**Hose-fed high-pressure cleaning quadcopter**

**Who needs it and why**
- Contractors who wash facades, glass and solar panels now hire lifts or rope crews.
- They want a battery quadcopter with a spray lance, fed by a hose from a pump on the ground.

**Targets**
- Carries 15 kg of hanging hose, and the jet's 34 N recoil. The jet must not yaw the aircraft.
- Water at 221 bar, about 10 l/min, shut off from the ground.
- Hovers for 8 minutes with the full hose.
- Full thrust at least 1.7 times the weight with the hose.
- 27.5 kg with battery, without hose.
- Folds without tools into 1,000 × 1,050 × 700 mm, propellers on.
- Survives a 3 g landing on two feet.

**Use and service**
- Works outdoors in its own rebound spray.
- Battery changed without tools.
- A motor or its controller is changed without cutting or soldering a lead.
- Two independent stops, on the handset and on the aircraft, that work without the flight computer. A broken stop lead must not stop the rotors in flight.

**Must fit**
- Ground hose with a 3/8 inch quick coupler and a strain-relief hook.
- 1/4 inch quick-change nozzles.
- Pipe threads to ISO 7-1.
- The frame should later accept a spray tank.

**Volume and cost**
- 240 a year.
- Aim: 8,000 euros for parts and labour, and 40,000 euros for all tooling.

**Our shop and suppliers**
- We assemble, wire, machine, cut sheet and print plastics. Local firms cast, forge, mould, extrude, form sheet, spin, weld, coat, lay up composites and populate circuit boards.

---

**What the hose asks of the aircraft**

1. **Weight.** I expect 29.4 kg of pieces and 1.3 kg of cables. With 15 kg of hose that is 45.7 kg, or 448 N: 112 N a rotor in hover. I size the structure for 215 N a rotor at full thrust.

2. **Rotors.** I choose 34 inch folding propellers. Hover power at a given thrust falls with diameter, so 28 inch ones would need about 21% more. Motor axes 1,193 mm apart lengthwise and 1,220 across leave 329 and 356 mm between the 864 mm discs.

3. **Motors.** A direct-drive outrunner with a 96 mm stator gives about 0.25 N m per millimetre of height, so 20 mm gives 5 N m. The rear rotors need an estimated 4.9 in hover and the front ones 4.6. Peak is 9 N m at 4,300 rpm, 4.05 kW at the shaft. There is no reducer to wear or seal.

**A frame round an upright battery**

4. **Rails, not a shell.** A moulded shell would spend the tooling budget on one piece. Two 38.1 mm square tubes, 1.5 thick and 424 long, need only a saw and a drill jig. The 172 mm wide battery stands between them. At the clip holes, with no credit for the frame's own weight, each rail sees 215 N × 0.599 m = 129 N m. Over about 2,250 mm³ that is 57 MPa, a third of 6063-T6's 170 MPa yield; notch stress and fatigue at the holes have still to be worked out.

5. **Pods.** At each end two 2.28 mm plates sandwich the 44.45 mm arm roots. The front arms' moment is 430 N × 0.43 m = 185 N m. Over 46.7 mm between the plates it is 4.0 kN, or 400 N on each of ten M4 screws. Walls, gasketed hatches and cable seals turn the same space into closed electronics bays, with 3 mm drains.

6. **Later tank.** Two clips on the rails' inner faces are there to steady it.

**Arms that fold, yet fly as if solid**

7. **Direction.** Folding down fails: the rear motor is 494 mm from its hinge, which stands 476 above the floor. The arms fold level instead, through 117 degrees, the front pair outside the rear pair.

8. **Lock.** A pin and latch alone would keep their play: 0.1 mm across an 18 mm tongue is 2.7 mm at the rear motor. So each joint has a split taper, drawn together by a hand-turned sleeve on an M48 × 3 thread. Full thrust puts 215 × 0.494 = 106 N m on it.

9. **Holding a folded arm.** Disc springs press the tongue with 1,350 N. Two rubbing faces of about 3.6 and 4.4 mm mean radius, at a friction coefficient of 0.2, give 2.2 N m, or about 5 N at a front motor.

10. **Tube.** The arm is carbon, 40 × 37 mm. At the socket's mouth, 128 mm out, 215 N × 0.366 m = 79 N m gives 47 MPa.

**Water without a twist**

11. **Lance.** Beside a rail, 143 mm off centre, the jet would yaw the aircraft with 34 × 0.143 = 4.9 N m, a whole rotor's hover torque. The lance therefore lies in the middle plane. The hose eye is 70 mm ahead of the rotors' middle and offsets part of the battery's weight behind.

12. **Pressure.** The lance is 14.3 mm stainless tube with a 7.9 bore. Under the thread's root at its tip, 221 bar gives about 69 MPa of hoop stress. Bought water parts are rated at 280 bar or more. The ball valve comes with a matched 4 N m actuator that shuts when its supply drops.

**Current, leads and stops**

13. **Power.** Hover takes 125 to 136 A and full thrust 400 A for seconds. Battery and front leads share the rear board's terminals, so each board passes only 200 A. Each arm's leads cross the fold in a sliding conduit, with three loose turns in the tube as slack. The pack's 250 A fuse would let a faulty arm draw 150 A for good, which heats its 6 mm² leads by about 3 K a second. So each arm has a 70 A fuse on its board, for 31 to 34 A in hover and 100 A for seconds. It can break 10 kA; a dead short draws up to 4.9 kA, 58.8 V over the pack's 12 mΩ.

14. **Drives.** The controller sits under its motor in a finned housing. Its leads end in connectors behind the arm's lamp, so a drive unplugs there.

15. **Stops.** The aircraft's switch and a relay in the receiver, which the handset pulls, each have a latch that gates the throttles and the valve. A stop needs one contact open and the other shut, so a broken lead stops no rotor in flight.

**Making 240 a year**

- Rails, root tubes, legs, skids and crossbars: sawn tube, jig-drilled.
- Plates, deck, hatches and cradle: laser-cut, bent where needed.
- Main fold pieces, housings, hubs and plugs: milled or turned aluminium.
- Motor clamp: 960 a year justify a simple extrusion die; bores and slit are then machined.
- Canopies: 2 mm ASA, vacuum formed over one-sided tools with 3 degrees of draft. Injection moulds this size would break the tooling budget.
- Bay walls: printed, with no tool.
- Skid tees and lamp lenses: small injection moulds, 960 of each a year.
- Gaskets and pads: die-cut.
- Bought: motors, controllers, propellers, carbon tube, battery, avionics, valve, hose and fittings.

**Putting it together**

1. Cradle, guides and rollers, then rails and bulkheads.
2. Legs and skids, so that the frame stands.
3. Deck, lance, valve and hose; pressure test.
4. Pod floors, walls and power boards.
5. Arms, built on the bench round finished harnesses, then the pod roofs.
6. Motor pods, connectors and lamps.
7. Camera under the nose, regulator board through the front opening, then the hatch with the avionics; stops tested without blades.
8. Canopies, propellers and battery.

In service the battery slides up once its plug is out and its spring catch is pulled. Under its canopy, the front hatch uncovers both boards of that bay.

**Check against the brief**

- *15 kg hose:* hover torque is within the rating by only 2% at the rear; motor temperature to be tested.
- *Recoil, no yaw:* no yaw by layout, as the lance is on the centre plane. The recoil also pitches the aircraft, so holding it in flight is to be tested.
- *221 bar:* met by rating for the bought parts, the lowest being 280 bar, and for the lance by 69 MPa against 304's yield of 205; leaks to be tested.
- *10 l/min, shut off from the ground:* the 1.1 mm orifice should pass it, and the valve shuts by radio; both to be tested.
- *8 minutes:* to be tested. Hover takes 6.2 kW at the shafts, so 125 A would leave only 4% for losses; at a more usual 12% it is 136 A, and 80% of 28 Ah gives 9.9 minutes. Packs of this size usually hold 22 Ah, which gives 7.8, a miss; a true 28 Ah pack may be heavier and not fit the bay. Its maker must confirm one that fits, or the bay must grow.
- *Thrust 1.7:* 860 / 448 = 1.9 on paper; to be tested.
- *27.5 kg:* missed, at about 30.7 kg before the stronger lock is added. Shedding even 3.2 kg would mean a new frame and arms, so I ask the buyer whether the whole excess is acceptable.
- *Folded size:* met, about 800 × 920 × 620 mm with blades on.
- *3 g landing:* the legs have margin, as 672 N × 0.139 m = 93 N m at the socket gives 147 MPa against 6061-T6's 240; moulded tees and leg sockets to be tested.
- *Spray:* to be tested.
- *Battery and drive changes:* met.
- *Two stops:* provided; to be tested.
- *Hose, hook, nozzles and threads:* met; the one screwed water joint without a pipe thread is the hose's M22 nut at the valve, which seals on an O-ring.
- *Later tank:* clips provided; the tank's fit is to be tested.
- *Cost:* not costed; parts, labour and tooling have to be priced against both aims before release. Tube, flat plates, formed canopies and printed walls serve it.

Weak spots, of which I accept the last two:
- The fold lock misses its need. It is estimated at 100 N m against 106, before the pod's own weight is deducted, and has to hold 159 N m, 1.5 times the load, as is usual in aircraft. A larger taper and sleeve, and their room in the fold, have still to be worked out and then proof-tested.
- Losing one rotor loses the aircraft, often too low for a parachute to open. The manual therefore has the ground below fenced off as far round as the aircraft flies high, and never under 10 m. A fall from 20 m at 3 m/s carries it 6 m; the rest is for the push of rotors that still turn, whose reach has yet to be worked out. This stays open: I ask the buyer whether a fence will do, or whether the aircraft needs more rotors.
- An arm's fuse that blows in flight stops its rotor. That it carries the 100 A peak, but blows before the lead can catch fire, is to be tested before release. After a short, the arm's board is changed with its fuse. Only the battery plug isolates the supply.
- The lance does not tilt.
- The nozzle sits 815 mm behind the front blade tips, which costs jet reach.

The model that follows doesn't have the larger lock yet. I hold back its release for the buyer's answers on weight and on the loss of a rotor, for a confirmed battery pack, for the costing, for the lock and for the fuses' test; the lock's weight may use up the motors' 2%, so hover torque and time must be reckoned again.

design.py (build123d, millimetres) builds the pieces and their assembly, and ends with product, the parts list, where each made piece names the folder of its shop programs. Its other words: bodies: what moves as one, the first standing still; joins: how the copies of a body hold; joints: a tree, each at 0 in the pose drawn; stops: copies that meet at the end of a range; cables: drawn only; order: each copy with the way it comes from, and how far; show: about six seconds of the product at work; carries: the load of its use; yearly: how many are made in a year; spec: the ratings, loads, sizes and flows of such a product; drives: what moves each axis; tools: tool points with their payload; balances: it walks, flies, swims or balances. Part 1 of 5:

FILE: design.py
"""Hose-fed high-pressure cleaning quadcopter. The nose points to -x, the left side to -y."""

from collections import namedtuple
from functools import cache
from math import atan2, cos, degrees, hypot, pi, radians, sin, sqrt, tan

from build123d import *


# Stock
SHEET, PLATE, THICK_PLATE, FLAT_BAR = 1.9, 2.28, 3.04, 9.525
GASKET, GASKET_SET = 2, 1.4  # closed-cell foam, free and squeezed
BOARD = 1.6
LEAD_IN = 0.5
BUSH_WALL = 1  # of the rubber bushes that line cable holes
SEAL_GRIP = 0.4  # by which a rubber bush is larger than its hole
SEAL_RIBS, SEAL_RIB, SEAL_RIB_SQUEEZE, RAIL_SEAL = 3, 1.4, 0.35, 8  # a cable seal's ribs, their height, and how far the hole squeezes them; the length of those in the bulkheads
BOND_PLAY, CORE_CORNER = 0.35, 1.5  # a plug in a square tube as extruded: the play, which epoxy fills, and the radius that clears the tube's corners

# Centre frame
RAIL, RAIL_WALL, RAIL_LENGTH = 38.1, 1.5, 424
RAIL_Y, RAIL_Z = 143, 480
RAIL_BOLT_Z = 13
CRUSH_D, CRUSH_WALL, CRUSH_HOLE = 6.35, 1, 6.5
RAIL_END, RAIL_INSIDE, RAIL_OUTSIDE, RAIL_BOTTOM = RAIL_LENGTH / 2, RAIL_Y - RAIL / 2, RAIL_Y + RAIL / 2, RAIL_Z - RAIL / 2
PLUG, PLUG_LENGTH, PLUG_BORE, PLUG_BOLT = RAIL - 2 * RAIL_WALL - BOND_PLAY, 66, 18, 11.5
CLIP_X, CLIP_LENGTH, CLIP_THICK, CLIP_LIP, CLIP_HEIGHT, CLIP_GAP = -48, 37, 8, 4, 43.5, RAIL + 0.3
PLATE_SCREWS_Y = [s * y for s in (-1, 1) for y in range(47, 144, 24)]
BULKHEAD_POCKETS, BULKHEAD_POCKET_HEIGHT, BULKHEAD_POCKET_CORNER, BULKHEAD_WEB = ((-92, -54), (-36, 36), (54, 92)), 28, 7, 2

# Pods: x runs outward from the rails' end, z from the arms' level
ARM_Z, MOTOR_Y = 476, 610
Pod = namedtuple("Pod", "motor_x sweep reach root_end blocks plate")
FRONT = Pod(435, 52, 439, -170, (-162, -110), [(0, 162), (13, 162), (65, 209), (90, 209), (163, 107), (176, 56)])
REAR = Pod(334, 60, 494, -76, (-68,), [(0, 162), (12, 162), (18, 171), (72, 171), (122, 124), (157, 46)])
PLATE_CORNER = 4
POST, POST_Y = 12.7, 36

# Each pod is a closed bay: walls stand between its plates, and a gasketed hatch shuts the one opening. A wall runs from its corners square on to a root tube
Wall = namedtuple("Wall", "pod root_x root_side reach corners")
BAY_WALL, BAY_WALL_PLAY = 2.4, 0.2
WALLS = {
    "Front end wall": Wall(FRONT, -118, -1, 16, [(158, 100), (162.1, 80), (162.1, 0.1)]),
    "Front side wall": Wall(FRONT, -160, 1, 14.6, [(9.6, 160.6)]),
    "Rear end wall": Wall(REAR, -38, -1, 30, [(143.1, 52), (143.1, 0.1)]),
    "Rear side wall": Wall(REAR, -50, 1, 13, [(19, 156.5), (16, 160.6), (9.6, 160.6)]),
}
Opening = namedtuple("Opening", "x size screws")  # screws: how many stand along a side
FRONT_OPENING, REAR_OPENING = Opening(87.5, (127, 156), 4), Opening(62, (72, 128), 3)  # the front one lies over both boards
HATCH_LAND, HATCH_CORNER = 14, 6
DRAIN_D, BAY_DRAINS = 3, [(22, s * 88) for s in (-1, 1)]
HATCH_GASKET, HATCH_GASKET_SET = 3, 2  # closed-cell foam, free and squeezed: the hatch comes to rest on its clinch nuts

# Canopies: half the plan at the skirt (x, y, corner radius), and rows over the crown: x, then y and height of its middle, of each crease and of its edge
SKIRT_Z, CANOPY_WALL, CANOPY_DRAFT, CANOPY_EDGE, CREASE = 454, 2, 3, 6, 3
CROWN_WALL = 2.1  # forming thins the crown less than the sides
FRONT_SIDE, FRONT_NOSE, REAR_SIDE, REAR_TAIL = 169, 183, 178, 164
FRONT_PLAN = [(-8, 70, 16), (-54, FRONT_SIDE, 16), (12, FRONT_SIDE, 42), (62, 219, 42), (95, 219, 22), (170, 112, 42), (FRONT_NOSE, 60, 42)]
REAR_PLAN = [(18, 55, 16), (-2, 140, 16), (-2, REAR_SIDE, 16), (76, REAR_SIDE, 16), (153, 112, 16), (REAR_TAIL, 52, 42)]
FRONT_CROWN = [
    (-62, (0, 50, 66, 128, 146, 235), (98, 96, 90, 94, 89, 78)),
    (-12, (0, 46, 62, 112, 130, 235), (104, 102, 96, 99, 93, 80)),
    (38, (0, 38, 54, 94, 112, 235), (102, 100, 94, 96, 89, 67)),
    (88, (0, 29, 45, 74, 92, 235), (94, 93, 88, 89, 82, 53)),
    (138, (0, 21, 35, 53, 71, 235), (82, 81, 78, 79, 72, 43)),
    (193, (0, 11, 21, 32, 50, 235), (62, 62, 61, 62, 57, 37)),
]
REAR_CROWN = [
    (-12, (0, 82, 98, 154, 195), (92, 88, 79, 75, 58)),
    (33, (0, 82, 98, 154, 195), (92, 88, 79, 75, 59)),
    (78, (0, 78, 96, 152, 195), (84, 80, 73, 69, 54)),
    (123, (0, 64, 86, 140, 195), (70, 67, 62, 58, 44)),
    (173, (0, 46, 70, 128, 195), (50, 49, 45, 41, 28)),
]
FRAME_GAP, FRAME_NOTCH = RAIL_OUTSIDE + 1.5, 49.5
FRONT_CUTS = [(-70, -20, 180, FRAME_NOTCH), (-70, 8, RAIL_Y, FRAME_NOTCH)]  # x from, x to, half width, height
REAR_CUTS = [(-15, 30, FRAME_GAP, FRAME_NOTCH), (0, 30, 80, 54)]
ARM_NOTCH, ARM_NOTCH_HEIGHT = 47.5, 46
FRONT_SIDE_SCREW, REAR_SIDE_SCREW = -12, 26
CANOPY_SCREW_Z = RAIL_Z - SKIRT_Z
CANOPY_HOLE, CANOPY_GAP, GROMMET_D, GROMMET_OUT = 7, 3.6, 10, 1.2
EYELET_D, EYELET_LENGTH, EYELET_FLANGE = 5, 6.5, 0.5

# Arm folds: x runs along the arm from the hinge pin, y toward the side it folds to
ROOT, ROOT_WALL, ROOT_END = 44.45, 2, -16
PLATE_TOP = ROOT / 2 + PLATE
CORE, CORE_BORE, CORE_BOLT_Y, BLOCK_LENGTH = ROOT - 2 * ROOT_WALL - BOND_PLAY, 25, 16.5, 16
CORE_END, CORE_BOLTS, CORE_PIN_X = -56, (-48, -34), -41
ROOT_PIN, ROOT_PIN_LENGTH, ROOT_PIN_HOLE_D = 4, 10, 4.2  # spring pins ISO 8752
ROOT_SEAL_X, ROOT_SEAL, ROOT_SEAL_CUP, ROOT_SEAL_STOP = -27, 14, 6, 23  # its seat and length, the cup that grips the conduit, the bore behind the seat
ARM_LEADS = ((2.6, -1.5, 4.5), (-2.6, -1.5, 4.5), (0, 3, 4))  # y, z and diameter in the root
CONDUIT_D, CONDUIT_END = 14, 124  # corrugated PA12 conduit 14 x 11 round the leads: it bends at R30 and pays out 36 as the arm folds
FOLD, PIN_Y, PIN_HOLE, LUG_R = 117, ROOT / 2, 6, 7.5
CLEVIS_PLAY, CLEVIS_BACK, CLEVIS_FLOOR, CUTTER_R = 0.4, -12, 6, 4.1
ROOT_FACE, NOSE_END, NOSE_R, NOSE_TAPER, FOLD_GAP = 14, 36, 25.2, 0.04, 0.3
RELIEF, RELIEF_R = 2, 24.7
TONGUE, TONGUE_R, STOP_R, TONGUE_TOP = 18, 7, 14.5, 30
LOCK_D, LOCK_PITCH, LOCK_TURNS, LOCK_ALLOWANCE = 48, 3, 7.5, 0.1  # M48 x 3; each half is cut deeper to leave room for its hard coat
CONE_END, THREAD_FROM, THREAD_TO, SOCKET_END, SOCKET_D, SOCKET_ROOM, ROOM_FROM = 38.5, 44.5, 72, 128, 44, 34, 50
SLEEVE_FROM, SLEEVE_TO, SLEEVE_D = 16.5, 82.5, 56
SLEEVE_THREAD, SLEEVE_LIP, SLEEVE_LIP_D, SLEEVE_RELIEF_D = (41.5, 67.5), 74.5, 44.3, 48.6
RING_X, RING_CORD, RING_GROOVE_D, RING_GROOVE = 78.5, 2, 47.3, 2.7  # O-ring 43.5 x 2
FLUTES, FLUTE_FROM, FLUTE_R, FLUTE_DEPTH = 12, 34.5, 8, 1.2
CROSS_BOLTS_X = (SLEEVE_TO + LOCK_PITCH * LOCK_TURNS + 3.5, SOCKET_END - 7)
PIN_D, PIN_LENGTH, PIN_HEAD, PIN_HEAD_HEIGHT, PIN_THREAD, PIN_WASHER = 5.96, 50, 10, 4.5, 9.5, 1.6  # shoulder screw ISO 7379 6 x 50
BUSH_D, BUSH_SEAT, BUSH_BORE, BUSH_LENGTH, BUSH_FLANGE, BUSH_FLANGE_D = 8.04, 8, 6.03, 8, 1, 12  # pressing closes the bore to 6.01
BUSH_CHAMFER, CLEVIS = 0.4, (-TONGUE / 2 - BUSH_FLANGE, TONGUE / 2 + BUSH_FLANGE + CLEVIS_PLAY)
# Disc springs press a thimble, and with it the tongue, against the clevis's far cheek with 1350 N: 2.2 N m of friction keep a folded arm where it is put
THIMBLE_SEAT, THIMBLE_D, THIMBLE_LENGTH, THIMBLE_FLANGE, THIMBLE_FLANGE_D = 9, 8.96, 12.6, 1, 13
DISC_BORE, DISC_D, DISC_STACK = 6.2, 12.5, 4.4  # DIN 2093 A 12.5 in three nested pairs, 5.1 high when free; drawn as one ring
TUBE_D, TUBE_BORE, TUBE_SEAT = 40, 37, 40.1  # roll-wrapped carbon tube 40 x 37
LINER_FROM, LINER_BORE, LINER_NOSE_D, LINER_D, LINER_TAIL_D, LINER_FLARE = 15, 20, 24.6, 27, 23.2, (1.2, 3)
INSERT_D, INSERT_BORE, INSERT_EDGE = 36.8, 23.5, 5
INSERT_FROM, INSERT_TO = CROSS_BOLTS_X[0] - INSERT_EDGE, CROSS_BOLTS_X[1] + INSERT_EDGE
TUBE_GROMMET, TUBE_GROMMET_X, TUBE_DRAIN_X = 6, -46, -75  # from the motor's axis
POD_PLUG_D, POD_PLUG_LENGTH, POD_PLUG_NOSE, POD_PLUG_R, POD_PLUG_ANGLES = 10, 20, (7, 10), 8.5, (-30, -150, 90)  # minus, plus and signal
SLACK_TURNS, SLACK_R = 3, 13  # of the leads in the tube

# Motor pods: x runs along the arm from the motor's axis, z from the tube's
CLAMP_FROM, CLAMP_TO, CLAMP_R, CLAMP_TOP, CLAMP_RAW_BORE, TUBE_END = -42, 45, 23.5, 24, 39.2, 26
EAR, SLIT, FOOT_TOP, FOOT_BOTTOM, FOOT_WIDTH, FOOT_HALF, FOOT_NOTCH_R = 8, 2, -35, -38, 30, 33, 7
PINCH_X, PINCH_Z, ANTI_TURN_X, VENT_X = (-22, 22), -28.5, -10, 36  # the vent screw opens the room behind the lamp, to dry it
COVER_SCREWS = [(x, y) for x in (-30, 20) for y in (-18, 18)]
LEAD_X, LEAD_D, LEAD_SEAL = 34.5, 15, 9
POD_LEADS, LAMP_LEADS = ((2.2, 2.7, 4.5), (2.2, -2.7, 4.5), (-2.8, 0, 4)), ((-2.4, -4.6, 1.4), (-2.4, 4.6, 1.4))  # place in the hole and diameter
HOUSING_FROM, HOUSING_TO, HOUSING_WIDTH, HOUSING_NOSE_R, HOUSING_TAIL_R = -80, 46, 68, 26, 10
HOUSING_HEIGHT, HOUSING_WALL, HOUSING_ROOF = 15.5, 3, 4
HOUSING_SCREWS, HOUSING_BOSS_R, POCKET_R = [(x, s * y) for x, y in ((-64, 29.3), (-33, 29.3), (-2, 29.3), (27, 28.1)) for s in (-1, 1)], 4.8, 3.4
HUMP_TO, HUMP_HEIGHT, HUMP_ROOM, HUMP_ROOM_WIDTH = -55, 25.5, 19.5, 40
FINS, FIN_PITCH, FIN_GAP, FIN_DEPTH = 7, 7, 3.6, 3
GASKET_STOP_D = 5.2
HOUSING_Z = CLAMP_TOP + THICK_PLATE + GASKET_SET
CONTROLLER_FROM, CONTROLLER_TO, CONTROLLER_WIDTH, CONTROLLER_HEIGHT = -75, 20, 48, 9
CONTROLLER_SCREWS, CONTROLLER_GRIP = [(x, y) for x in (-26, 6) for y in (-20, 20)], 6.5
PHASE_X, PHASE_SLOT, PHASE_PITCH, PHASE_LEAD = -42, (13, 28), 7, 4.5  # leads of 6 mm2
PHASE_LUG = (-49, -25, -15, 15)  # of the motor's base
MOTOR_D, MOTOR_HEIGHT, MOTOR_BASE_D, MOTOR_CIRCLE, MOTOR_SPIGOT = 102, 34, 76, 40, 28
STACK_D, STACK_BORE, STACK_FROM, STACK_TO, SLOTS, MAGNETS, END_TURNS = 96, 68, 8, 28, 36, 42, 2.4
AIR_GAP, MAGNET_THICK, MAGNET_GAP, MAGNET_WEB, FLUX_RING_LIP = 0.3, 1.2, 2, 0.2, 0.8
FLUX_RING_BORE = STACK_D + 2 * (AIR_GAP + MAGNET_THICK)
FLUX_RING_FROM, BELL_GROOVE, BELL_ROOF_Z = 6, 0.5, MOTOR_HEIGHT - 3
BELL_SEAM_Z, BELL_SEAT_R = STACK_TO + BELL_GROOVE, FLUX_RING_BORE / 2 + FLUX_RING_LIP
SHAFT_D, BEARING_D, BEARING_WIDTH, BEARINGS_Z, STUB_D = 12, 24, 6, (2, 18), 10  # bearings 6901
MOTOR_Z = HOUSING_Z + HOUSING_HEIGHT
LAMP_SCREWS, LAMP_EAR_R = [(-17.5, 18), (17.5, 18)], 4.8
LENS_R, LENS_HEIGHT, LENS_WALL, LENS_FLANGE, LENS_DRAFT, LENS_TAB, LENS_TAB_WIDTH = 20.5, 15, 2, 3, 3, 34, 18
LAMP_BOARD_D, LAMP_BOARD, LAMP_FLAT, LAMP_SOCKET_Y = 42, 1, 19.8, -8
LAMP_GASKET, LAMP_GASKET_SET, LENS_STOP_D = 1, 0.7, 5.6  # free and squeezed

# Propellers: rows are radius, leading edge, trailing edge, thickness, twist, droop
HUB_LENGTH, HUB_WIDTH, HUB_FLOOR, HUB_CORNER, HUB_DISC, HUB_DISC_HEIGHT = 100, 28, 7.5, 10, 48, 3
HUB_SCREWS = [(x, y) for x in (-12, 12) for y in (-8, 8)]
PIVOT_X, BLADE_ROOT_R, BLADE_ROOT, BLADE_SHANK, BLADE_PLAY = 37, 15, 8, 26, 0.5
BLADE_BUSH_D, BLADE_WASHER_D, BLADE_WASHER, BLADE_SWING, BLADE_STOW = 8, 22, 0.5, 92, 90
BLADE_PAD, BLADE_PAD_SET = 2, 1.6  # free and squeezed
HUB_GAP = BLADE_ROOT + 2 * BLADE_WASHER + BLADE_PAD_SET
BLADE_ROWS = [(56, 13, 13, 7.6, 0, 0), (72, 14, 15, 7.6, 5, 0), (100, 20, 28, 7.2, 15, 0), (128, 25, 39, 6.8, 18, 0), (155, 26, 41, 6.4, 17, 0.5),
              (205, 25, 33, 5.5, 14, 1.5), (265, 23, 25, 4.6, 11, 3), (330, 20, 18, 3.8, 9, 4.5), (390, 16, 13, 3, 8, 6), (420, 12, 10, 2.4, 7, 7), (432, 5, 5, 1.6, 7, 7)]
PROPELLER_ANGLES = (159, 19, 37, 149)  # front left, front right, rear left, rear right

# Landing gear: z runs up the leg
LEG_X, LEG_SPLAY, LEG_D, LEG_SEAT, GEAR_WALL = 175, 19, 25.4, 25.5, 1.5
SKID_Z, SKID_D, SKID_LENGTH = 15, 22.225, 602
LEG_REACH = (RAIL_BOTTOM - SKID_Z) / cos(radians(LEG_SPLAY))
FLANGE_HALF, FLANGE_WIDTH, FLANGE_THICK, FLANGE_BOLT = 29, 33, 5, 22
BOSS_D, BOSS_FROM, BOSS_TO, LEG_TOP, LEG_BOLT = 32, 14, 46, 10, 32
LEG_LENGTH = LEG_REACH - LEG_TOP - SKID_D / 2
TEE_D, TEE_HEIGHT, TEE_RING_D, TEE_LENGTH, TEE_PLAY, TEE_FLOOR, TEE_BOLT, TEE_DRAFT = 31.5, 46, 29.5, 33, 0.25, 3, 32, 0.6
CAP_LENGTH, CAP_MOUTH_D, CAP_FLOOR, CAP_BORE = 28, 27, 4, 21.6
COLLAR_DOWN, COLLAR_D, COLLAR_HEIGHT, COLLAR_SLIT, COLLAR_EAR, COLLAR_FILLET = 268, 31.5, 20, 5.2, 7, 4.1
COLLAR_PINCH, COLLAR_SHORT, COLLAR_BOLT, COLLAR_LONG = 20.5, 25, 40, 48

# Payload frame: the deck lies on two bars that hang under the crossbars
CROSSBAR, DECK_BAR, DECK_BARS_Y = 19.05, 15.875, (-25, 176)
CROSS_X = LEG_X + (CROSSBAR - COLLAR_SLIT) / 2
CROSS_Y = RAIL_Y + COLLAR_DOWN * sin(radians(LEG_SPLAY)) - COLLAR_BOLT * cos(radians(LEG_SPLAY))
CROSS_Z = RAIL_BOTTOM - COLLAR_DOWN * cos(radians(LEG_SPLAY)) - COLLAR_BOLT * sin(radians(LEG_SPLAY))
DECK_Z = CROSS_Z - CROSSBAR / 2
DECK, DECK_FROM, DECK_TO, DECK_BOLTS_X, DECK_CORNER = 4.76, -138, 36, (-126, 16), 4
DECK_WINDOWS = [(-118, 16, 76, 160), (-104, -64, -10, 62)]
EYE_X = -120  # the hose hangs ahead of the rotors' middle, and so offsets the battery's weight

# Water parts: the lance lies in the aircraft's middle plane, so that its jet does not turn the aircraft
LANCE_Z, LANCE_FROM, LANCE_LENGTH, STUB_LENGTH = 214, -225, 280, 55
PIPE_D, PIPE_BORE = 14.287, 7.887  # 9/16 inch high-pressure tube
TAPER_D, TAPER_PITCH, TAPER, TAPER_GAUGE = 13.16, 1.337, 1 / 16, 7  # R1/4 in Rc1/4 to ISO 7-1, which seals on its flanks; the gauge length may be 4.7 to 7.3
ENGAGED, PORT_DEPTH, TAPER_LENGTH = 10, 12.5, 12.5
GRIP_LENGTH, COUPLING_LENGTH, WATER_BORE = 37, 56, 7
GRIP_X = LANCE_FROM + LANCE_LENGTH - ENGAGED
STUBS_X = (GRIP_X + GRIP_LENGTH - ENGAGED, GRIP_X + GRIP_LENGTH + STUB_LENGTH + COUPLING_LENGTH - 3 * ENGAGED)
SADDLE_THICK, SADDLE_WIDTH, SADDLE_SPLIT, SADDLE_CAP = 15.875, 31.75, 0.6, 11
SADDLE_BOLT = (3.8, 11.3)  # the saddle's screws stand on one diagonal and the cap's on the other
VALVE = Vector(9, 38, 238)
VALVE_BLOCK, VALVE_PORT_D, VALVE_INLET, VALVE_OUTLET, VALVE_RISER, VALVE_BALL, VALVE_STEM = 30, 24, 48, 32, 14, 18, 8
ACTUATOR_D, ACTUATOR_FROM, ACTUATOR_TO, ACTUATOR_LID, ACTUATOR_LID_WIDTH = 60, -144, -20, 42, 40
ACTUATOR_FEET = [(x, y) for x in (-129, -45) for y in (-18, 18)]
STRAP_X, STRAP_WIDTH, STRAP_THICK = -92, 7, 1.2
STRAINER_D, STRAINER_LENGTH, STRAINER_NECK_Y = 22, 50, -90
MANIFOLD_Y, MANIFOLD_TOP, MANIFOLD_DROP, MANIFOLD_BOSS = -101, -12, 32, 19
MANIFOLD_FOOT, MANIFOLD_SCREWS = (12, 26, -100, -72), [(19, y) for y in (-93, -79)]
FOOT_TRAVEL, FOOT_WASHER = 2.25, 1  # each way along the strainer's thread: 1.3 of gauge length and half a pitch, which turns the foot down
INLET_X, GAUGE_X, GAUGE_Y = -19, 12, -128  # the gauge stands out to the left on a boss, and leaves 30 mm free all round the inlet for the ground hose's coupler
GAUGE_D, GAUGE_THICK, GAUGE_STEM = 40, 22, 8
HOSE_D, HOSE_BORE, HOSE_BEND, HOSE_NUT_LENGTH, CRIMP = 13, 6, 75, 40, 14  # DN6 to EN 857 2SC, with its least bend radius
ELBOW_ANGLE, ELBOW_CORNER, ELBOW_R, ELBOW_REACH = 45, 24, 14, 30
HOSE_RISE, HOSE_CORNERS, HOSE_RUN = 110, [(108, 153, 368), (238, 153, 280)], 130

# Battery bay: x runs from the bay's middle
BAY, BATTERY_THICK, BATTERY_WIDTH, BATTERY_Z, BATTERY_BODY, BATTERY_LID = 106, 104, 172, 308, 195, 42
BAY_X = RAIL_END - FLAT_BAR - BAY / 2
GUIDE_X = BAY_X - (BAY + FLAT_BAR) / 2
GUIDE_SLOTS, GUIDE_DIP, GUIDE_DIP_HALF = ((-80, -36, 14), (-12, 12, 10), (36, 80, 14)), 4, 76  # slots: from, to and height
ROLLER_D, ROLLER_WALL, ROLLER_PIN, ROLLER_Z, ROLLER_PLAY = 9.525, 1.7, 6, 12.5, 0.6
ROLLER_Y = (BATTERY_WIDTH + ROLLER_D) / 2 + ROLLER_PLAY
CRADLE_Y, CRADLE_FLANGE, CRADLE_BOLT_Y, BEND_R, PAD = BATTERY_WIDTH / 2 + 1.2, 25, 103, 2, 3
CRADLE_Z, CRADLE_TOP = BATTERY_Z - PAD, RAIL_Z + 6.5
CRADLE_BOLTS_Z, FLOOR_BOLT_Z, FLOOR_LIP, PAD_Y = (RAIL_Z - 12, RAIL_Z), 15, 23, 74
CRADLE_WINDOWS = [(-27, 27, 42, 112), (-27, -3, 10, 34), (3, 27, 10, 34)]
CATCH_X, CATCH_Z, CATCH_SCREW, CATCH_FLANGE, CATCH_STROKE, CATCH_POCKET = -20, 436, 16, 4, 6, (16, 13.5)
CATCH_BOLT, CATCH_BEVEL, CATCH_GUIDE, CATCH_LENGTH = (10, 12), 30, 12, 22
LEAD_WAY_Y, LEAD_WAY_Z, LEAD_WAY_D, BATTERY_LEAD = 102, (408, 428), 12, 8  # the battery's leads pass through the cradle's flange
HANDLE_WIDTH, HANDLE_RISE, CONNECTOR = 24, 7, (-23, 62)
CASE_PANEL, CASE_PANEL_FROM, CASE_PANEL_DEPTH = 132, 12, 1
LID_SKIRT, LID_STEP, LID_STEPS_Y, LID_STEP_X, LID_NOTCH_Y, LID_NOTCH = 15, 4, (8, 64), 42, 73, (11, 13, 2)

# Electronics, in the pods' frame
POWER_BOARD, POWER_BOARD_X = (80, 110), 60
POWER_HOLES = [(x, y) for x in (-34, 2) for y in (-49, 49)] + [(35, 0)]
TERMINALS, TERMINAL, TERMINAL_HEIGHT, TERMINAL_THREAD, LUG, WAVE_WASHER = ((-30, -12), (-10, 12)), 13, 10, 9, 1.5, 0.5
ARM_SOCKET_X, ARM_SOCKET_Y, AUX_SOCKET = 22, 31, (-18, -34)
REGULATOR_BOARD, REGULATOR_X = (48, 150), 126
REGULATOR_HOLES = [(x, y) for x in (-19, 19) for y in (-70, 70)]
Sockets = namedtuple("Sockets", "series poles places")  # places: x, y and turn of each
SIGNAL_SOCKETS = {  # each pin-out has a series and a pole count of its own, so that no plug fits where it does harm
    "Supply": Sockets("XA", 2, [(-19, -40.5, 90)]),
    "Controller": Sockets("XA", 15, [(-19, -11.5, 90)]),
    "Video": Sockets("XA", 4, [(-4, 58, 0)]),
    "Actuator": Sockets("XA", 6, [(5, 70, 0)]),
    "CAN bus": Sockets("ZE", 4, [(-10, 69, 0)]),
    "Arm signal": Sockets("XA", 5, [(-19, -54, 90), (-19, 54, 90), (-19, 19, 90), (-19, 36.5, 90)]),
    "Stop": Sockets("XA", 3, [(7, -70, 180), (-7, -70, 180)]),
}
TERMINAL_PINS, XT90_PINS, XT30_PINS = (5, 5, 2.54, 1.5), (2, 1, 10.9, 3.8), (1, 2, 5, 1.8)  # columns, rows, pitch, hole
ARM_FUSES, FUSE_PINS = [(17, s * 22) for s in (-1, 1)], (2, 1, 30, 3)  # each beside its arm's socket
FUSE_D, FUSE_LENGTH, FUSE_Z = 10.4, 38, 6
SPACER, BOARD_CORNER, BOARD_HOLE = 8, 3, 3.2
BATTERY_LEAD_HOLE, ACCESSORY_HOLE, ARMING_SWITCH = (124, 0, 29), (112, 92, 20), (140, -90)
BATTERY_LEADS, ACCESSORY_LEADS = ((0, -5, BATTERY_LEAD), (0, 5, BATTERY_LEAD)), ((3, -3, 3), (-3, 3, 3), (-3, -3, 2.5), (3, 3, 3))  # place in the hole and diameter
AERIAL, AERIAL_LENGTH = (123, 130), 128
TRAY_HOLE, TRAY_LEADS = (32, -14, 20), ((0, -5, 5), (0, 6, 3.5))  # x from the tray's middle
FLIGHT_CONTROLLER, FLIGHT_CONTROLLER_X, DAMPER, RECEIVER, RECEIVER_AT = (52, 72, 17), -35, (14, 14, 5), (24, 30, 10), (114, -96)
ROUND_PLUGS, ROUND_PLUG_LENGTH, ROUND_PLUG_NOSE = {"Harness": 14.5, "Module": 10}, 24, 8  # M12 and M8
ANTENNA_AT, ANTENNA_D, ANTENNA_HEIGHT = (34, 38), 50, 12  # on the tray
COMPASS, COMPASS_Y = (18, 30, 9), -110  # on the front crossbar, 280 below the nearest power lead
CAMERA_X, CAMERA, CAMERA_DROP, CAMERA_BRACKET, CAMERA_SCREW_Y = 150, (36, 76, 32), 26, (30, 38), 18

# Metric screws: pitch, tap drill, clearance hole
PITCH = {3: 0.5, 4: 0.7, 5: 0.8, 6: 1, 8: 1.25}
TAP_DRILL = {3: 2.5, 4: 3.3, 5: 4.2}
CLEAR = {3: 3.4, 4: 4.5, 5: 5.5, 8: 9}
ACCESS, NUT_ACCESS = {4: 8, 5: 10}, 12
CLINCH_HOLE, SPACER_HOLE, STUD_HOLE = {3: 4.2, 4: 5.4}, 4.2, 4

X, Y, Z = Vector(1, 0, 0), Vector(0, 1, 0), Vector(0, 0, 1)
BOTH = (-1, 1)
FROM_BASE = (Align.CENTER, Align.CENTER, Align.MIN)


# ---------------------------------------------------------------- features

Bore = namedtuple("Bore", "at along d depth tap tap_depth sink", defaults=(0, 0, 0))


def plain(at, along, d, depth, sink=0):
    return Bore(Vector(at), Vector(along), d, depth, sink=sink)


def tapped(at, along, size, deep, through=False):
    return Bore(Vector(at), Vector(along), TAP_DRILL[size], deep if through else deep + 3 * PITCH[size], size, deep)


def seat(at, up=Z, x=None):
    """A place whose z points along up."""
    return Location(Plane(Vector(at), x_dir=x, z_dir=up))


def rod(at, along, d, length, mode=Mode.ADD):
    with Locations(seat(at, along)):
        Cylinder(d / 2, length, align=FROM_BASE, mode=mode)


def block(x0, x1, y0, y1, z0, z1, mode=Mode.ADD):
    with Locations((x0, y0, z0)):
        Box(x1 - x0, y1 - y0, z1 - z0, align=Align.MIN, mode=mode)


def countersink(at, along, d, sink):
    with Locations(seat(at, along)):
        Cone(sink / 2, d / 2, (sink - d) / 2, align=FROM_BASE, mode=Mode.SUBTRACT)


def drill(bores):
    """Holes into the piece that is being built; threads stand at their major diameter."""
    for b in bores:
        rod(b.at, b.along, b.d, b.depth, Mode.SUBTRACT)
        if b.tap:
            rod(b.at, b.along, b.tap, b.tap_depth, Mode.SUBTRACT)
        if b.sink:
            countersink(b.at, b.along, b.d, b.sink)


def turned(profile, axis=Axis.Z, mode=Mode.ADD, plane=None):
    """Revolves points (radius, place along the axis) into the piece that is being built."""
    points = profile if axis == Axis.Z else [(along, r) for r, along in profile]
    with BuildSketch(plane or (Plane.XZ if axis == Axis.Z else Plane.XY)) as half:
        Polygon(*points, align=None)
    revolve(half.sketch, axis, mode=mode)


def window(x0, x1, y0, y1, radius, mode=Mode.SUBTRACT):
    with Locations(((x0 + x1) / 2, (y0 + y1) / 2)):
        RectangleRounded(x1 - x0, y1 - y0, radius, mode=mode)


def spots(points, d, mode=Mode.SUBTRACT):
    with Locations(*points):
        Circle(d / 2, mode=mode)


def mirrored(half):
    return half + [(x, -y) for x, y in reversed(half)]


def polar(radius, angle, centre=(0, 0)):
    return centre[0] + radius * cos(radians(angle)), centre[1] + radius * sin(radians(angle))


def square_tube(size, wall, start, end, bores):
    """A length of square tube along x, with its holes."""
    with BuildPart() as tube:
        with BuildSketch(Plane.YZ.offset(start)):
            RectangleRounded(size, size, wall)
            Rectangle(size - 2 * wall, size - 2 * wall, mode=Mode.SUBTRACT)
        extrude(amount=end - start)
        drill(bores)
    return tube.part


def round_tube(d, bore, start, end, bores=(), along=X):
    with BuildPart() as tube:
        rod(along * start, along, d, end - start)
        rod(along * start, along, bore, end - start, Mode.SUBTRACT)
        drill(bores)
    return tube.part


def flat(sketch, thickness):
    with BuildPart() as sheet:
        extrude(sketch, thickness, dir=Z)
    return sheet.part


def channel(plane, outside, leg, length):
    """A bent U of sheet into the piece that is being built: its back lies on the plane's x axis, and it runs along the plane's normal."""
    with BuildSketch(plane) as section:
        with Locations((0, leg)):
            RectangleRounded(outside, 2 * leg, BEND_R + SHEET)
            RectangleRounded(outside - 2 * SHEET, 2 * (leg - SHEET), BEND_R, mode=Mode.SUBTRACT)
            Rectangle(outside + 2, leg + 1, align=(Align.CENTER, Align.MIN), mode=Mode.SUBTRACT)
    extrude(section.sketch, length, dir=plane.z_dir)


# ---------------------------------------------------------------- centre frame

def across_rail(x, zs=(-RAIL_BOLT_Z, RAIL_BOLT_Z)):
    return [plain((x, -RAIL / 2, z), Y, CLEAR[4], RAIL) for z in zs]


RAIL_HOLES = [
    *(b for x in (-LEG_X, CLIP_X, GUIDE_X, LEG_X) for b in across_rail(x)),
    *across_rail(-RAIL_END - FRONT_SIDE_SCREW, (0,)),
    *(plain((s * LEG_X + k * FLANGE_BOLT, 0, -RAIL / 2), Z, CLEAR[5], 4) for s in BOTH for k in BOTH),
]


def crush_holes(side):
    """In the outer wall: the crush tubes go in here, and bear on the inner wall."""
    return [plain((x, side * RAIL / 2, z * RAIL_BOLT_Z), Y * -side, CRUSH_HOLE, 2 * RAIL_WALL) for x in (CLIP_X, GUIDE_X) for z in BOTH]


@cache
def make_left_rail():
    return square_tube(RAIL, RAIL_WALL, -RAIL_END, RAIL_END, crush_holes(-1) + RAIL_HOLES)


@cache
def make_right_rail():
    return square_tube(RAIL, RAIL_WALL, -RAIL_END, RAIL_END, crush_holes(1) + RAIL_HOLES)


@cache
def make_crush_tube():
    return round_tube(CRUSH_D, CRUSH_D - 2 * CRUSH_WALL, RAIL_WALL - RAIL, 0, along=Z)


PLUG_CORNERS = [(y * PLUG_BOLT, z * PLUG_BOLT) for y in BOTH for z in BOTH]
PLUG_END_HOLES = [tapped((0, y, z), X, 5, 12) for y, z in PLUG_CORNERS]
PLUG_CROSS_HOLES = [
    *(tapped((RAIL_END - LEG_X, s * PLUG / 2, z * RAIL_BOLT_Z), Y * -s, 4, 10) for s in BOTH for z in BOTH),
    *(tapped((-FRONT_SIDE_SCREW, s * PLUG / 2, 0), Y * -s, 4, 11, True) for s in BOTH),
    *(tapped((RAIL_END - LEG_X + k * FLANGE_BOLT, 0, -PLUG / 2), Z, 5, 12, True) for k in BOTH),
]


@cache
def make_rail_plug():
    """Bonded into a rail's end: it takes the bulkhead's and the leg's screws, and lets the cables through."""
    with BuildPart() as plug:
        with BuildSketch(Plane.YZ):
            RectangleRounded(PLUG, PLUG, CORE_CORNER)
        extrude(amount=PLUG_LENGTH)
        chamfer(plug.faces().sort_by(Axis.X)[-1].edges(), 2 * LEAD_IN)
        drill([plain((0, 0, 0), X, PLUG_BORE, PLUG_LENGTH), *PLUG_END_HOLES, *PLUG_CROSS_HOLES])
    return plug.part


CLIP_HOLES = [tapped((0, CLIP_THICK, z * RAIL_BOLT_Z), -Y, 4, CLIP_THICK, True) for z in BOTH]


@cache
def make_tank_clip():
    """Steadies the tank of the spraying version; it sits on the rail's inner face."""
    with BuildPart() as clip:
        with BuildSketch(Plane.XZ):
            RectangleRounded(CLIP_LENGTH, CLIP_HEIGHT, 2)
        extrude(amount=CLIP_THICK, dir=Y)
        extrude(clip.faces().sort_by(Axis.Y)[0], CLIP_LIP)
        block(-CLIP_LENGTH, CLIP_LENGTH, -CLIP_LIP, 0, -CLIP_GAP / 2, CLIP_GAP / 2, Mode.SUBTRACT)
        drill(CLIP_HOLES)
    return clip.part


RAIL_RISE = RAIL_Z - ARM_Z
BULKHEAD_BOLTS = [plain((FLAT_BAR, s * RAIL_Y + y, RAIL_RISE + z), -X, CLEAR[5], FLAT_BAR) for s in BOTH for y, z in PLUG_CORNERS]
BULKHEAD_CABLE_HOLES = [plain((FLAT_BAR, s * RAIL_Y, RAIL_RISE), -X, PLUG_BORE + 2 * BUSH_WALL, FLAT_BAR) for s in BOTH]
BULKHEAD_CRADLE_HOLES = [plain((FLAT_BAR, s * CRADLE_BOLT_Y, z - ARM_Z), -X, CLEAR[4], FLAT_BAR) for s in BOTH for z in CRADLE_BOLTS_Z]
LOWER_EDGE_HOLES, UPPER_EDGE_HOLES = ([tapped((FLAT_BAR / 2, y, s * ROOT / 2), Z * -s, 4, 10.5) for y in PLATE_SCREWS_Y] for s in BOTH)
BULKHEAD_EDGE_HOLES = LOWER_EDGE_HOLES + UPPER_EDGE_HOLES


@cache
def make_bulkhead():
    with BuildPart() as bulkhead:
        with BuildSketch(Plane.YZ):
            Rectangle(2 * RAIL_OUTSIDE, ROOT)
        extrude(amount=FLAT_BAR)
        with BuildSketch(Plane.YZ.offset(BULKHEAD_WEB)):
            for y0, y1 in BULKHEAD_POCKETS:
                window(y0, y1, -BULKHEAD_POCKET_HEIGHT / 2, BULKHEAD_POCKET_HEIGHT / 2, BULKHEAD_POCKET_CORNER, Mode.ADD)
        extrude(amount=FLAT_BAR, mode=Mode.SUBTRACT)
        drill(BULKHEAD_BOLTS + BULKHEAD_CABLE_HOLES + BULKHEAD_CRADLE_HOLES + BULKHEAD_EDGE_HOLES)
    return bulkhead.part


@cache
def make_blanking_plug():
    """Shuts a cradle hole in the front bulkhead, which has no cradle."""
    with BuildPart() as plug:
        turned([(0, 1), (3.5, 1), (4, 0), (CLEAR[4] / 2 + 0.2, 0), (CLEAR[4] / 2 + 0.2, -5), (CLEAR[4] / 2 - 0.4, -6), (0, -6)])
    return plug.part


# ---------------------------------------------------------------- pods and canopies

def hinge_place(pod, side):
    """The arm's axis at its hinge pin, in the pod's frame."""
    return Location((*polar(-pod.reach, side * pod.sweep, (pod.motor_x, side * MOTOR_Y)), 0), (0, 0, side * pod.sweep))


def root_bolts(pod):
    """Where the bolts through both plates and the arm roots stand."""
    rows = pod.blocks + (CORE_BOLTS if pod is REAR else ())
    return [tuple((hinge_place(pod, side) * Pos(x, k * CORE_BOLT_Y)).position)[:2] for side in BOTH for x in rows for k in BOTH]


def pin_rows(pod):
    """Where spring pins hold the loose cores in a root tube, and locate it on the lower plate."""
    return pod.blocks + ((CORE_PIN_X,) if pod is REAR else ())


def root_pins(pod, side):
    return [hinge_place(pod, side) * Pos(x, 0, -PLATE_TOP) for x in pin_rows(pod)]


def canopy_screws(pod):
    """Where each screw meets the canopy's outer face, and the way out."""
    lean = CANOPY_SCREW_Z * tan(radians(CANOPY_DRAFT))
    x, side, end = (FRONT_SIDE_SCREW, FRONT_SIDE, FRONT_NOSE) if pod is FRONT else (REAR_SIDE_SCREW, REAR_SIDE, REAR_TAIL)
    return [*((Vector(end - lean, s * POST_Y, 0), X) for s in BOTH), *((Vector(x, s * (side - lean), 0), Y * s) for s in BOTH)]


def post_places(pod):
    screws = canopy_screws(pod)[:2 if pod is FRONT else 4]
    return [seat(at - out * (CANOPY_WALL + CANOPY_GAP + POST / 2), Z, out) for at, out in screws]


def shifted(points, x):
    return [(px + x, py) for px, py in points]


def plate_sketch(pod):
    with BuildSketch() as plate:
        Polygon(*mirrored(pod.plate), align=None)
        fillet(plate.vertices(), PLATE_CORNER)
        spots([(FLAT_BAR / 2, y) for y in PLATE_SCREWS_Y] + root_bolts(pod) + [tuple(p.position)[:2] for p in post_places(pod)], CLEAR[4])
    return plate.sketch


def spacer_points(pod):
    return shifted(POWER_HOLES, POWER_BOARD_X) + (shifted(REGULATOR_HOLES, REGULATOR_X) if pod is FRONT else [])


def spacer_holes(pod):
    return [plain((x, y, PLATE), -Z, SPACER_HOLE, PLATE) for x, y in spacer_points(pod)]


CAMERA_HOLES = [plain((CAMERA_X, s * CAMERA_SCREW_Y, PLATE), -Z, CLINCH_HOLE[4], PLATE) for s in BOTH]


def hatch_screws(opening):
    """At even steps round the opening, from its middle."""
    (length, width), last = (size + HATCH_LAND for size in opening.size), opening.screws - 1
    return [(length * (i / last - 0.5), width * (j / last - 0.5)) for i in range(last + 1) for j in range(last + 1) if {i, j} & {0, last}]


def hatch_holes(opening):
    return [plain((x, y, PLATE), -Z, CLINCH_HOLE[4], PLATE) for x, y in shifted(hatch_screws(opening), opening.x)]


TRAY_SCREWS, HATCH_SCREWS = hatch_screws(FRONT_OPENING), hatch_screws(REAR_OPENING)


def locating_holes(pod):
    return [plain(at.position + Z * PLATE_TOP, Z, ROOT_PIN_HOLE_D, PLATE) for side in BOTH for at in root_pins(pod, side)]


@cache
def make_front_lower_plate():
    with BuildPart() as plate:
        with BuildSketch():
            add(plate_sketch(FRONT))
            spots([(AERIAL[0], s * AERIAL[1]) for s in BOTH], 6.5)
            spots([ACCESSORY_HOLE[:2]], ACCESSORY_HOLE[2])
            spots([ARMING_SWITCH], 12.2)
            spots(BAY_DRAINS, DRAIN_D)
        extrude(amount=PLATE)
        drill(spacer_holes(FRONT) + locating_holes(FRONT) + CAMERA_HOLES)
    return plate.part


def upper_plate(pod, opening):
    with BuildPart() as plate:
        with BuildSketch():
            add(plate_sketch(pod))
            with Locations((opening.x, 0)):
                RectangleRounded(*opening.size, HATCH_CORNER, mode=Mode.SUBTRACT)
        extrude(amount=PLATE)
        drill(hatch_holes(opening))
    return plate.part


@cache
def make_front_upper_plate():
    return upper_plate(FRONT, FRONT_OPENING)


@cache
def make_rear_lower_plate():
    with BuildPart() as plate:
        with BuildSketch():
            add(plate_sketch(REAR))
            spots([BATTERY_LEAD_HOLE[:2]], BATTERY_LEAD_HOLE[2])
            spots(BAY_DRAINS, DRAIN_D)
        extrude(amount=PLATE)
        drill(spacer_holes(REAR) + locating_holes(REAR))
    return plate.part


@cache
def make_rear_upper_plate():
    return upper_plate(REAR, REAR_OPENING)


@cache
def make_wall(name):
    """Half of a bay's wall, which serves the other side upside down. It is bedded in sealant all round."""
    wall = WALLS[name]
    start = [tuple((hinge_place(wall.pod, 1) * Pos(wall.root_x, wall.root_side * (ROOT / 2 + out))).position)[:2] for out in (BAY_WALL_PLAY, wall.reach)]
    with BuildPart() as strip:
        with BuildSketch() as plan:
            with BuildLine():
                FilletPolyline(*start, *wall.corners, radius=2 * BAY_WALL)
            trace(line_width=BAY_WALL)
            fillet([v for v in plan.vertices() for x, y in (start[0], wall.corners[-1]) if hypot(v.X - x, v.Y - y) < BAY_WALL], 1)
        extrude(amount=(ROOT - BAY_WALL_PLAY) / 2, both=True)
    return strip.part


def hatch_outline(opening, hole):
    with BuildSketch() as outline:
        RectangleRounded(*(size + 2 * HATCH_LAND for size in opening.size), HATCH_CORNER)
        spots(hatch_screws(opening), hole)
    return outline.sketch


def hatch_gasket(opening):
    with BuildPart() as gasket:
        with BuildSketch():
            add(hatch_outline(opening, 8.2))
            RectangleRounded(*opening.size, HATCH_CORNER, mode=Mode.SUBTRACT)
        extrude(amount=HATCH_GASKET)
    return gasket.part


@cache
def make_tray_gasket():
    return hatch_gasket(FRONT_OPENING)


@cache
def make_hatch_gasket():
    return hatch_gasket(REAR_OPENING)


@cache
def make_hatch():
    return flat(hatch_outline(REAR_OPENING, CLEAR[4]), SHEET)


POST_END_HOLES = [tapped((0, 0, s * ROOT / 2), Z * -s, 4, 9) for s in BOTH]
POST_CROSS_HOLE = tapped((POST / 2, 0, RAIL_RISE), -X, 4, POST, True)


@cache
def make_canopy_post():
    with BuildPart() as post:
        Box(POST, POST, ROOT)
        drill([*POST_END_HOLES, POST_CROSS_HOLE])
    return post.part


def arch(ys, heights):
    """A crown's section as a spline's control points: those close on either side of a crease keep it crisp."""
    corners = [Vector(y, z) for y, z in zip(ys, heights)]
    right = [corner + ((before if k < 0 else after) - corner).normalized() * abs(k) * CREASE
             for before, corner, after in zip(corners, corners[1:], corners[2:]) for k in (-1, 0, 1)] + corners[-1:]
    return [*(Vector(-p.X, p.Y) for p in right[::-1]), corners[0], *right]


def hood(plan, rows, wall=0.0, below=0.0):
    """A canopy as a solid: drafted walls under a lofted crown, both less wall, reaching below the skirt."""
    with BuildPart() as walls:
        for z in (-below, 120):
            with BuildSketch(Plane.XY.offset(z)) as outline:
                Polygon(*mirrored([(x, y) for x, y, _ in plan]), align=None)
                for x, y, radius in plan:
                    fillet([v for v in outline.vertices() if hypot(v.X - x, abs(v.Y) - y) < 0.01], radius)
                if inset := wall + z * tan(radians(CANOPY_DRAFT)):
                    offset(amount=-inset)
        loft(ruled=True)
    across = [p.X for p in arch(*rows[2][1:])]
    knots = across[:1] * 8 + across[4:-4] + across[-1:] * 8
    with BuildPart() as body:
        for x, ys, heights in rows:
            poles = arch(ys, [z - wall * CROWN_WALL / CANOPY_WALL for z in heights])
            with BuildSketch(Plane.YZ.offset(x)):
                with BuildLine():
                    BSpline(poles, knots, 7)
                    Polyline(poles[-1], (ys[-1], -below - 10), (-ys[-1], -below - 10), poles[0])
                make_face()
        loft()
        add(walls.part, mode=Mode.INTERSECT)
        fillet(max(body.faces(), key=lambda f: f.area * (f.center().Z > 20)).edges(), CANOPY_EDGE - wall)
    return body.part


def canopy_holes(pod):
    return [plain(at + out * 3 + Z * CANOPY_SCREW_Z, -out, CANOPY_HOLE, CANOPY_WALL + 6) for at, out in canopy_screws(pod)]


def arm_notches(pod):
    return [hinge_place(pod, side) * Pos(pod.root_end, 0, 0) for side in BOTH]


def canopy(pod, plan, rows, cuts):
    with BuildPart() as shell:
        add(hood(plan, rows))
        add(hood(plan, rows, CANOPY_WALL, 2), mode=Mode.SUBTRACT)
        for x0, x1, half, height in cuts:
            block(x0, x1, -half, half, -1, height, Mode.SUBTRACT)
        with Locations(*arm_notches(pod)):
            Box(20 - pod.root_end, ARM_NOTCH, 2 * ARM_NOTCH_HEIGHT, align=(Align.MIN, Align.CENTER, Align.CENTER), mode=Mode.SUBTRACT)
        drill(canopy_holes(pod))
    return shell.part


@cache
def make_front_canopy():
    return canopy(FRONT, FRONT_PLAN, FRONT_CROWN, FRONT_CUTS)


@cache
def make_rear_canopy():
    return canopy(REAR, REAR_PLAN, REAR_CROWN, REAR_CUTS)


@cache
def make_grommet(hole, wall, flange, below, above, bores):
    """z = 0 is the wall's outer face; bores are (x, y, diameter)."""
    with BuildPart() as grommet:
        turned([(0, above), (flange / 2, above), (flange / 2, 0), (hole / 2, 0), (hole / 2, -wall), (flange / 2, -wall), (flange / 2, -wall - below), (0, -wall - below)])
        drill([plain((x, y, above), -Z, d, above + wall + below) for x, y, d in bores])
    return grommet.part


def ribbed(hole, length, axis=Axis.Z):
    """A cable seal's body, into the piece that is being built."""
    crest, step = hole / 2 + SEAL_RIB_SQUEEZE, (length - 1) / (SEAL_RIBS - 1)
    ribs = [(r, n * step + along) for n in range(SEAL_RIBS) for r, along in ((crest - SEAL_RIB, -1), (crest, 0), (crest, 1), (crest - SEAL_RIB, 2))]
    turned([(0, 0), *ribs[1:-1], (0, length)], axis)


@cache
def make_slit_seal(hole, length, leads):
    """It opens along a slit, to go round leads that have their plugs on; leads are (x, y, diameter)."""
    with BuildPart() as seal:
        ribbed(hole, length)
        drill([plain((x, y, 0), Z, d, length) for x, y, d in leads])
    return seal.part


@cache
def make_eyelet():
    """Lets a canopy screw pull tight without crushing its grommet."""
    with BuildPart() as eyelet:
        rod((0, 0, 0), Z, GROMMET_D, EYELET_FLANGE)
        rod((0, 0, 0), Z, EYELET_D, EYELET_LENGTH)
        drill([plain((0, 0, 0), Z, 4.1, EYELET_LENGTH)])
    return eyelet.part


# ---------------------------------------------------------------- arms

def core_bolts(rows, height, sink=0):
    return [plain((x, s * CORE_BOLT_Y, height / 2), -Z, 4.3, height, sink) for x in rows for s in BOTH]


def root_tube_holes(pod):
    return core_bolts(pod.blocks + CORE_BOLTS, ROOT) + [plain((x, 0, -ROOT / 2), Z, ROOT_PIN, ROOT_WALL) for x in pin_rows(pod)]


@cache
def make_front_root_tube():
    return square_tube(ROOT, ROOT_WALL, FRONT.root_end, ROOT_END, root_tube_holes(FRONT))


@cache
def make_rear_root_tube():
    return square_tube(ROOT, ROOT_WALL, REAR.root_end, ROOT_END, root_tube_holes(REAR))


BLOCK_HOLES = [*core_bolts((0,), CORE, 5), plain((0, 0, -CORE / 2), Z, ROOT_PIN, CORE / 2, ROOT_PIN + 2 * LEAD_IN)]

@cache
def make_root_block():
    """Bonded into the root tube, which it keeps the through-bolts from crushing."""
    with BuildPart() as core:
        with BuildSketch(Plane.YZ):
            RectangleRounded(CORE, CORE, CORE_CORNER)
            Circle(CORE_BORE / 2, mode=Mode.SUBTRACT)
        extrude(amount=BLOCK_LENGTH / 2, both=True)
        chamfer(core.faces().sort_by(Axis.X)[-1].outer_wire().edges(), LEAD_IN)
        drill(BLOCK_HOLES)
    return core.part


@cache
def make_root_seal():
    """Shuts the hinge root's bore behind the clevis, and anchors the leads and their conduit."""
    with BuildPart() as seal:
        ribbed(CORE_BORE, ROOT_SEAL, Axis.X)
        drill([plain(X * ROOT_SEAL, -X, CONDUIT_D, ROOT_SEAL_CUP), *(plain((0, y, z), X, d, ROOT_SEAL) for y, z, d in ARM_LEADS)])
    return seal.part


def nose_radius(x):
    return NOSE_R - (x - ROOT_FACE) * NOSE_TAPER


def relieved(face):
    """The taper begins with a relief at its shoulder."""
    return [(RELIEF_R, face), (RELIEF_R, face + RELIEF), (nose_radius(face + RELIEF), face + RELIEF)]


def hinge_root_plan():
    with BuildSketch() as plan:
        Polygon(*mirrored([(ROOT_END, ROOT / 2), (ROOT_FACE, ROOT / 2)]), align=None)
        spots([(0, PIN_Y)], 2 * LUG_R, Mode.ADD)
        fillet([v for v in plan.vertices() if abs(v.Y - PIN_Y) < 0.01 and abs(abs(v.X) - LUG_R) < 0.01], 6.5)
    return plan.sketch


ROOT_NOSE = [*relieved(ROOT_FACE), (nose_radius(NOSE_END - 1), NOSE_END - 1), (nose_radius(NOSE_END) - 1, NOSE_END)]
ROOT_PIN_HOLE = plain((0, PIN_Y, ROOT / 2), -Z, PIN_HOLE, ROOT)
THIMBLE_HOLE = plain((0, PIN_Y, ROOT / 2), -Z, THIMBLE_SEAT, ROOT / 2 - CLEVIS[1])
ROOT_BOLT_HOLES = [*core_bolts(CORE_BOLTS, CORE, 5), plain((CORE_PIN_X, 0, CORE / 2), -Z, ROOT_PIN, CORE)]


@cache
def make_hinge_root():
    """The fixed half of a fold: a plug that is bonded and bolted into the root tube, a clevis, and half of the tapered nose."""
    with BuildPart() as root:
        with BuildSketch(Plane.YZ.offset(CORE_END)):
            RectangleRounded(CORE, CORE, CORE_CORNER)
        extrude(amount=ROOT_END - CORE_END)
        chamfer(root.faces().sort_by(Axis.X)[0].edges(), 2 * LEAD_IN)
        extrude(hinge_root_plan(), ROOT / 2, both=True)
        turned([(0, ROOT_FACE), *ROOT_NOSE, (0, NOSE_END)], Axis.X)
        block(ROOT_FACE, NOSE_END, 0, ROOT, -ROOT, ROOT, Mode.SUBTRACT)
        with BuildSketch(Plane.XZ.offset(-CLEVIS_FLOOR)):
            window(CLEVIS_BACK, NOSE_END, *CLEVIS, CUTTER_R, Mode.ADD)
        extrude(amount=-ROOT, mode=Mode.SUBTRACT)
        drill([plain(X * NOSE_END, -X, ROOT_SEAL_STOP, NOSE_END - CORE_END), plain(X * NOSE_END, -X, CORE_BORE, NOSE_END - ROOT_SEAL_X), ROOT_PIN_HOLE, THIMBLE_HOLE, *ROOT_BOLT_HOLES])
    return root.part


SOCKET_FACE = ROOT_FACE + FOLD_GAP


def tongue_plan():
    """The tongue, with the shoulder that meets the root's side when the arm is folded."""
    pin, stop = (0, PIN_Y), 180 - FOLD
    with BuildSketch() as plan:
        Polygon(pin, (0, PIN_Y - TONGUE_R), (SOCKET_FACE, PIN_Y - TONGUE_R), (SOCKET_FACE, 0), (SOCKET_FACE + 2, 0), (SOCKET_FACE + 2, NOSE_R - 5),
                (SOCKET_FACE, NOSE_R - 5), (SOCKET_FACE, TONGUE_TOP), polar(STOP_R, stop, pin), align=None)
        spots([pin], 2 * TONGUE_R, Mode.ADD)
        corners = [(SOCKET_FACE, PIN_Y - TONGUE_R), polar(TONGUE_R, stop, pin)]
        fillet([v for v in plan.vertices() if any(hypot(v.X - x, v.Y - y) < 0.01 for x, y in corners)], CUTTER_R)
    return plan.sketch


SOCKET_BUSH_HOLE = plain((0, PIN_Y, TONGUE / 2), -Z, BUSH_SEAT, TONGUE)
SOCKET_CROSS_HOLES = [plain((x, -SOCKET_D / 2, 0), Y, 4.2, SOCKET_D) for x in CROSS_BOLTS_X]
SOCKET_OUTSIDE = [*relieved(SOCKET_FACE), (nose_radius(CONE_END), CONE_END), (SOCKET_D / 2, CONE_END), (SOCKET_D / 2, THREAD_FROM), (LOCK_D / 2, THREAD_FROM),
                  (LOCK_D / 2, THREAD_TO - 2), (SOCKET_D / 2, THREAD_TO), (SOCKET_D / 2, SOCKET_END - 2), (SOCKET_D / 2 - 0.7, SOCKET_END)]
SOCKET_INSIDE = [(TUBE_SEAT / 2 + LEAD_IN, SOCKET_END), (TUBE_SEAT / 2, SOCKET_END - LEAD_IN), (TUBE_SEAT / 2, THREAD_TO), (SOCKET_ROOM / 2, THREAD_TO),
                 (SOCKET_ROOM / 2, ROOM_FROM + 4.5), (CORE_BORE / 2, ROOM_FROM)]


@cache
def make_hinge_socket():
    """The moving half of a fold: the tongue, the other half of the taper, the sleeve's thread and the tube's seat."""
    with BuildPart() as socket:
        turned([(CORE_BORE / 2, SOCKET_FACE), *SOCKET_OUTSIDE, *SOCKET_INSIDE], Axis.X)
        block(0, NOSE_END + FOLD_GAP, -ROOT, 0, -ROOT, ROOT, Mode.SUBTRACT)
        extrude(tongue_plan(), TONGUE / 2, both=True)
        drill([plain((0, 0, 0), X, CORE_BORE, NOSE_END), SOCKET_BUSH_HOLE, *SOCKET_CROSS_HOLES])
    return socket.part


SLEEVE_OUTSIDE = [(SLEEVE_D / 2 - LEAD_IN, SLEEVE_FROM), (SLEEVE_D / 2, SLEEVE_FROM + LEAD_IN), (SLEEVE_D / 2, SLEEVE_TO - 2), (SLEEVE_D / 2 - 2, SLEEVE_TO)]
SLEEVE_CONE = [(nose_radius(SLEEVE_FROM) + LEAD_IN, SLEEVE_FROM), (nose_radius(SLEEVE_FROM + LEAD_IN), SLEEVE_FROM + LEAD_IN), (nose_radius(SLEEVE_THREAD[0]), SLEEVE_THREAD[0])]


@cache
def make_lock_sleeve():
    """Screws over both halves of the taper and draws them together; its hard-anodised thread and taper run in grease."""
    lip, relief, groove = SLEEVE_LIP_D / 2, SLEEVE_RELIEF_D / 2, RING_GROOVE_D / 2
    with BuildPart() as sleeve:
        turned([*SLEEVE_OUTSIDE[::-1], *SLEEVE_CONE, (LOCK_D / 2, SLEEVE_THREAD[0] + 0.2), (LOCK_D / 2, SLEEVE_THREAD[1]), (relief, SLEEVE_THREAD[1]), (relief, SLEEVE_LIP), (lip, SLEEVE_LIP),
                (lip, RING_X - RING_GROOVE / 2), (groove, RING_X - RING_GROOVE / 2), (groove, RING_X + RING_GROOVE / 2), (lip, RING_X + RING_GROOVE / 2), (lip, SLEEVE_TO)], Axis.X)
        with BuildSketch(Plane.YZ.offset(FLUTE_FROM)):
            with PolarLocations(SLEEVE_D / 2 + FLUTE_R - FLUTE_DEPTH, FLUTES):
                Circle(FLUTE_R)
        extrude(amount=SLEEVE_TO - FLUTE_FROM, mode=Mode.SUBTRACT)
    return sleeve.part


@cache
def make_hinge_pin():
    head, shank, tip = PIN_HEAD / 2, PIN_D / 2, -PIN_LENGTH - PIN_THREAD
    with BuildPart() as pin:
        turned([(0, PIN_HEAD_HEIGHT), (head - LEAD_IN, PIN_HEAD_HEIGHT), (head, PIN_HEAD_HEIGHT - LEAD_IN), (head, 0), (shank, 0), (shank, 0.3 - PIN_LENGTH), (shank - 0.3, -PIN_LENGTH),
                (2.5, -PIN_LENGTH), (2.5, tip + 0.6), (1.9, tip), (0, tip)])
        with BuildSketch(Plane.XY.offset(PIN_HEAD_HEIGHT)):
            RegularPolygon(1.5, 6, major_radius=False)
        extrude(amount=-2.5, mode=Mode.SUBTRACT)
    return pin.part


BUSH_PROFILE = [(BUSH_FLANGE_D / 2 - BUSH_CHAMFER, BUSH_FLANGE), (BUSH_FLANGE_D / 2, BUSH_FLANGE - BUSH_CHAMFER), (BUSH_FLANGE_D / 2, 0),
                (BUSH_D / 2, 0), (BUSH_D / 2, 0.8 - BUSH_LENGTH), (BUSH_D / 2 - 0.3, -BUSH_LENGTH)]


@cache
def make_hinge_bush():
    with BuildPart() as bush:
        turned([(BUSH_BORE / 2, BUSH_FLANGE), *BUSH_PROFILE, (BUSH_BORE / 2, -BUSH_LENGTH)])
    return bush.part


THIMBLE_PROFILE = [(THIMBLE_D / 2 - 0.3, 0), (THIMBLE_D / 2, 0.3), (THIMBLE_D / 2, THIMBLE_LENGTH), (THIMBLE_FLANGE_D / 2, THIMBLE_LENGTH), (THIMBLE_FLANGE_D / 2, THIMBLE_LENGTH + THIMBLE_FLANGE)]


@cache
def make_friction_thimble():
    """Slides in one cheek of the clevis, where it carries the pin; z = 0 bears on the bush's flange."""
    with BuildPart() as thimble:
        turned([(BUSH_BORE / 2, 0), *THIMBLE_PROFILE, (BUSH_BORE / 2, THIMBLE_LENGTH + THIMBLE_FLANGE)])
    return thimble.part


@cache
def make_sleeve_ring():
    with BuildPart() as ring:
        Torus((43.5 + RING_CORD) / 2, RING_CORD / 2)
    return ring.part
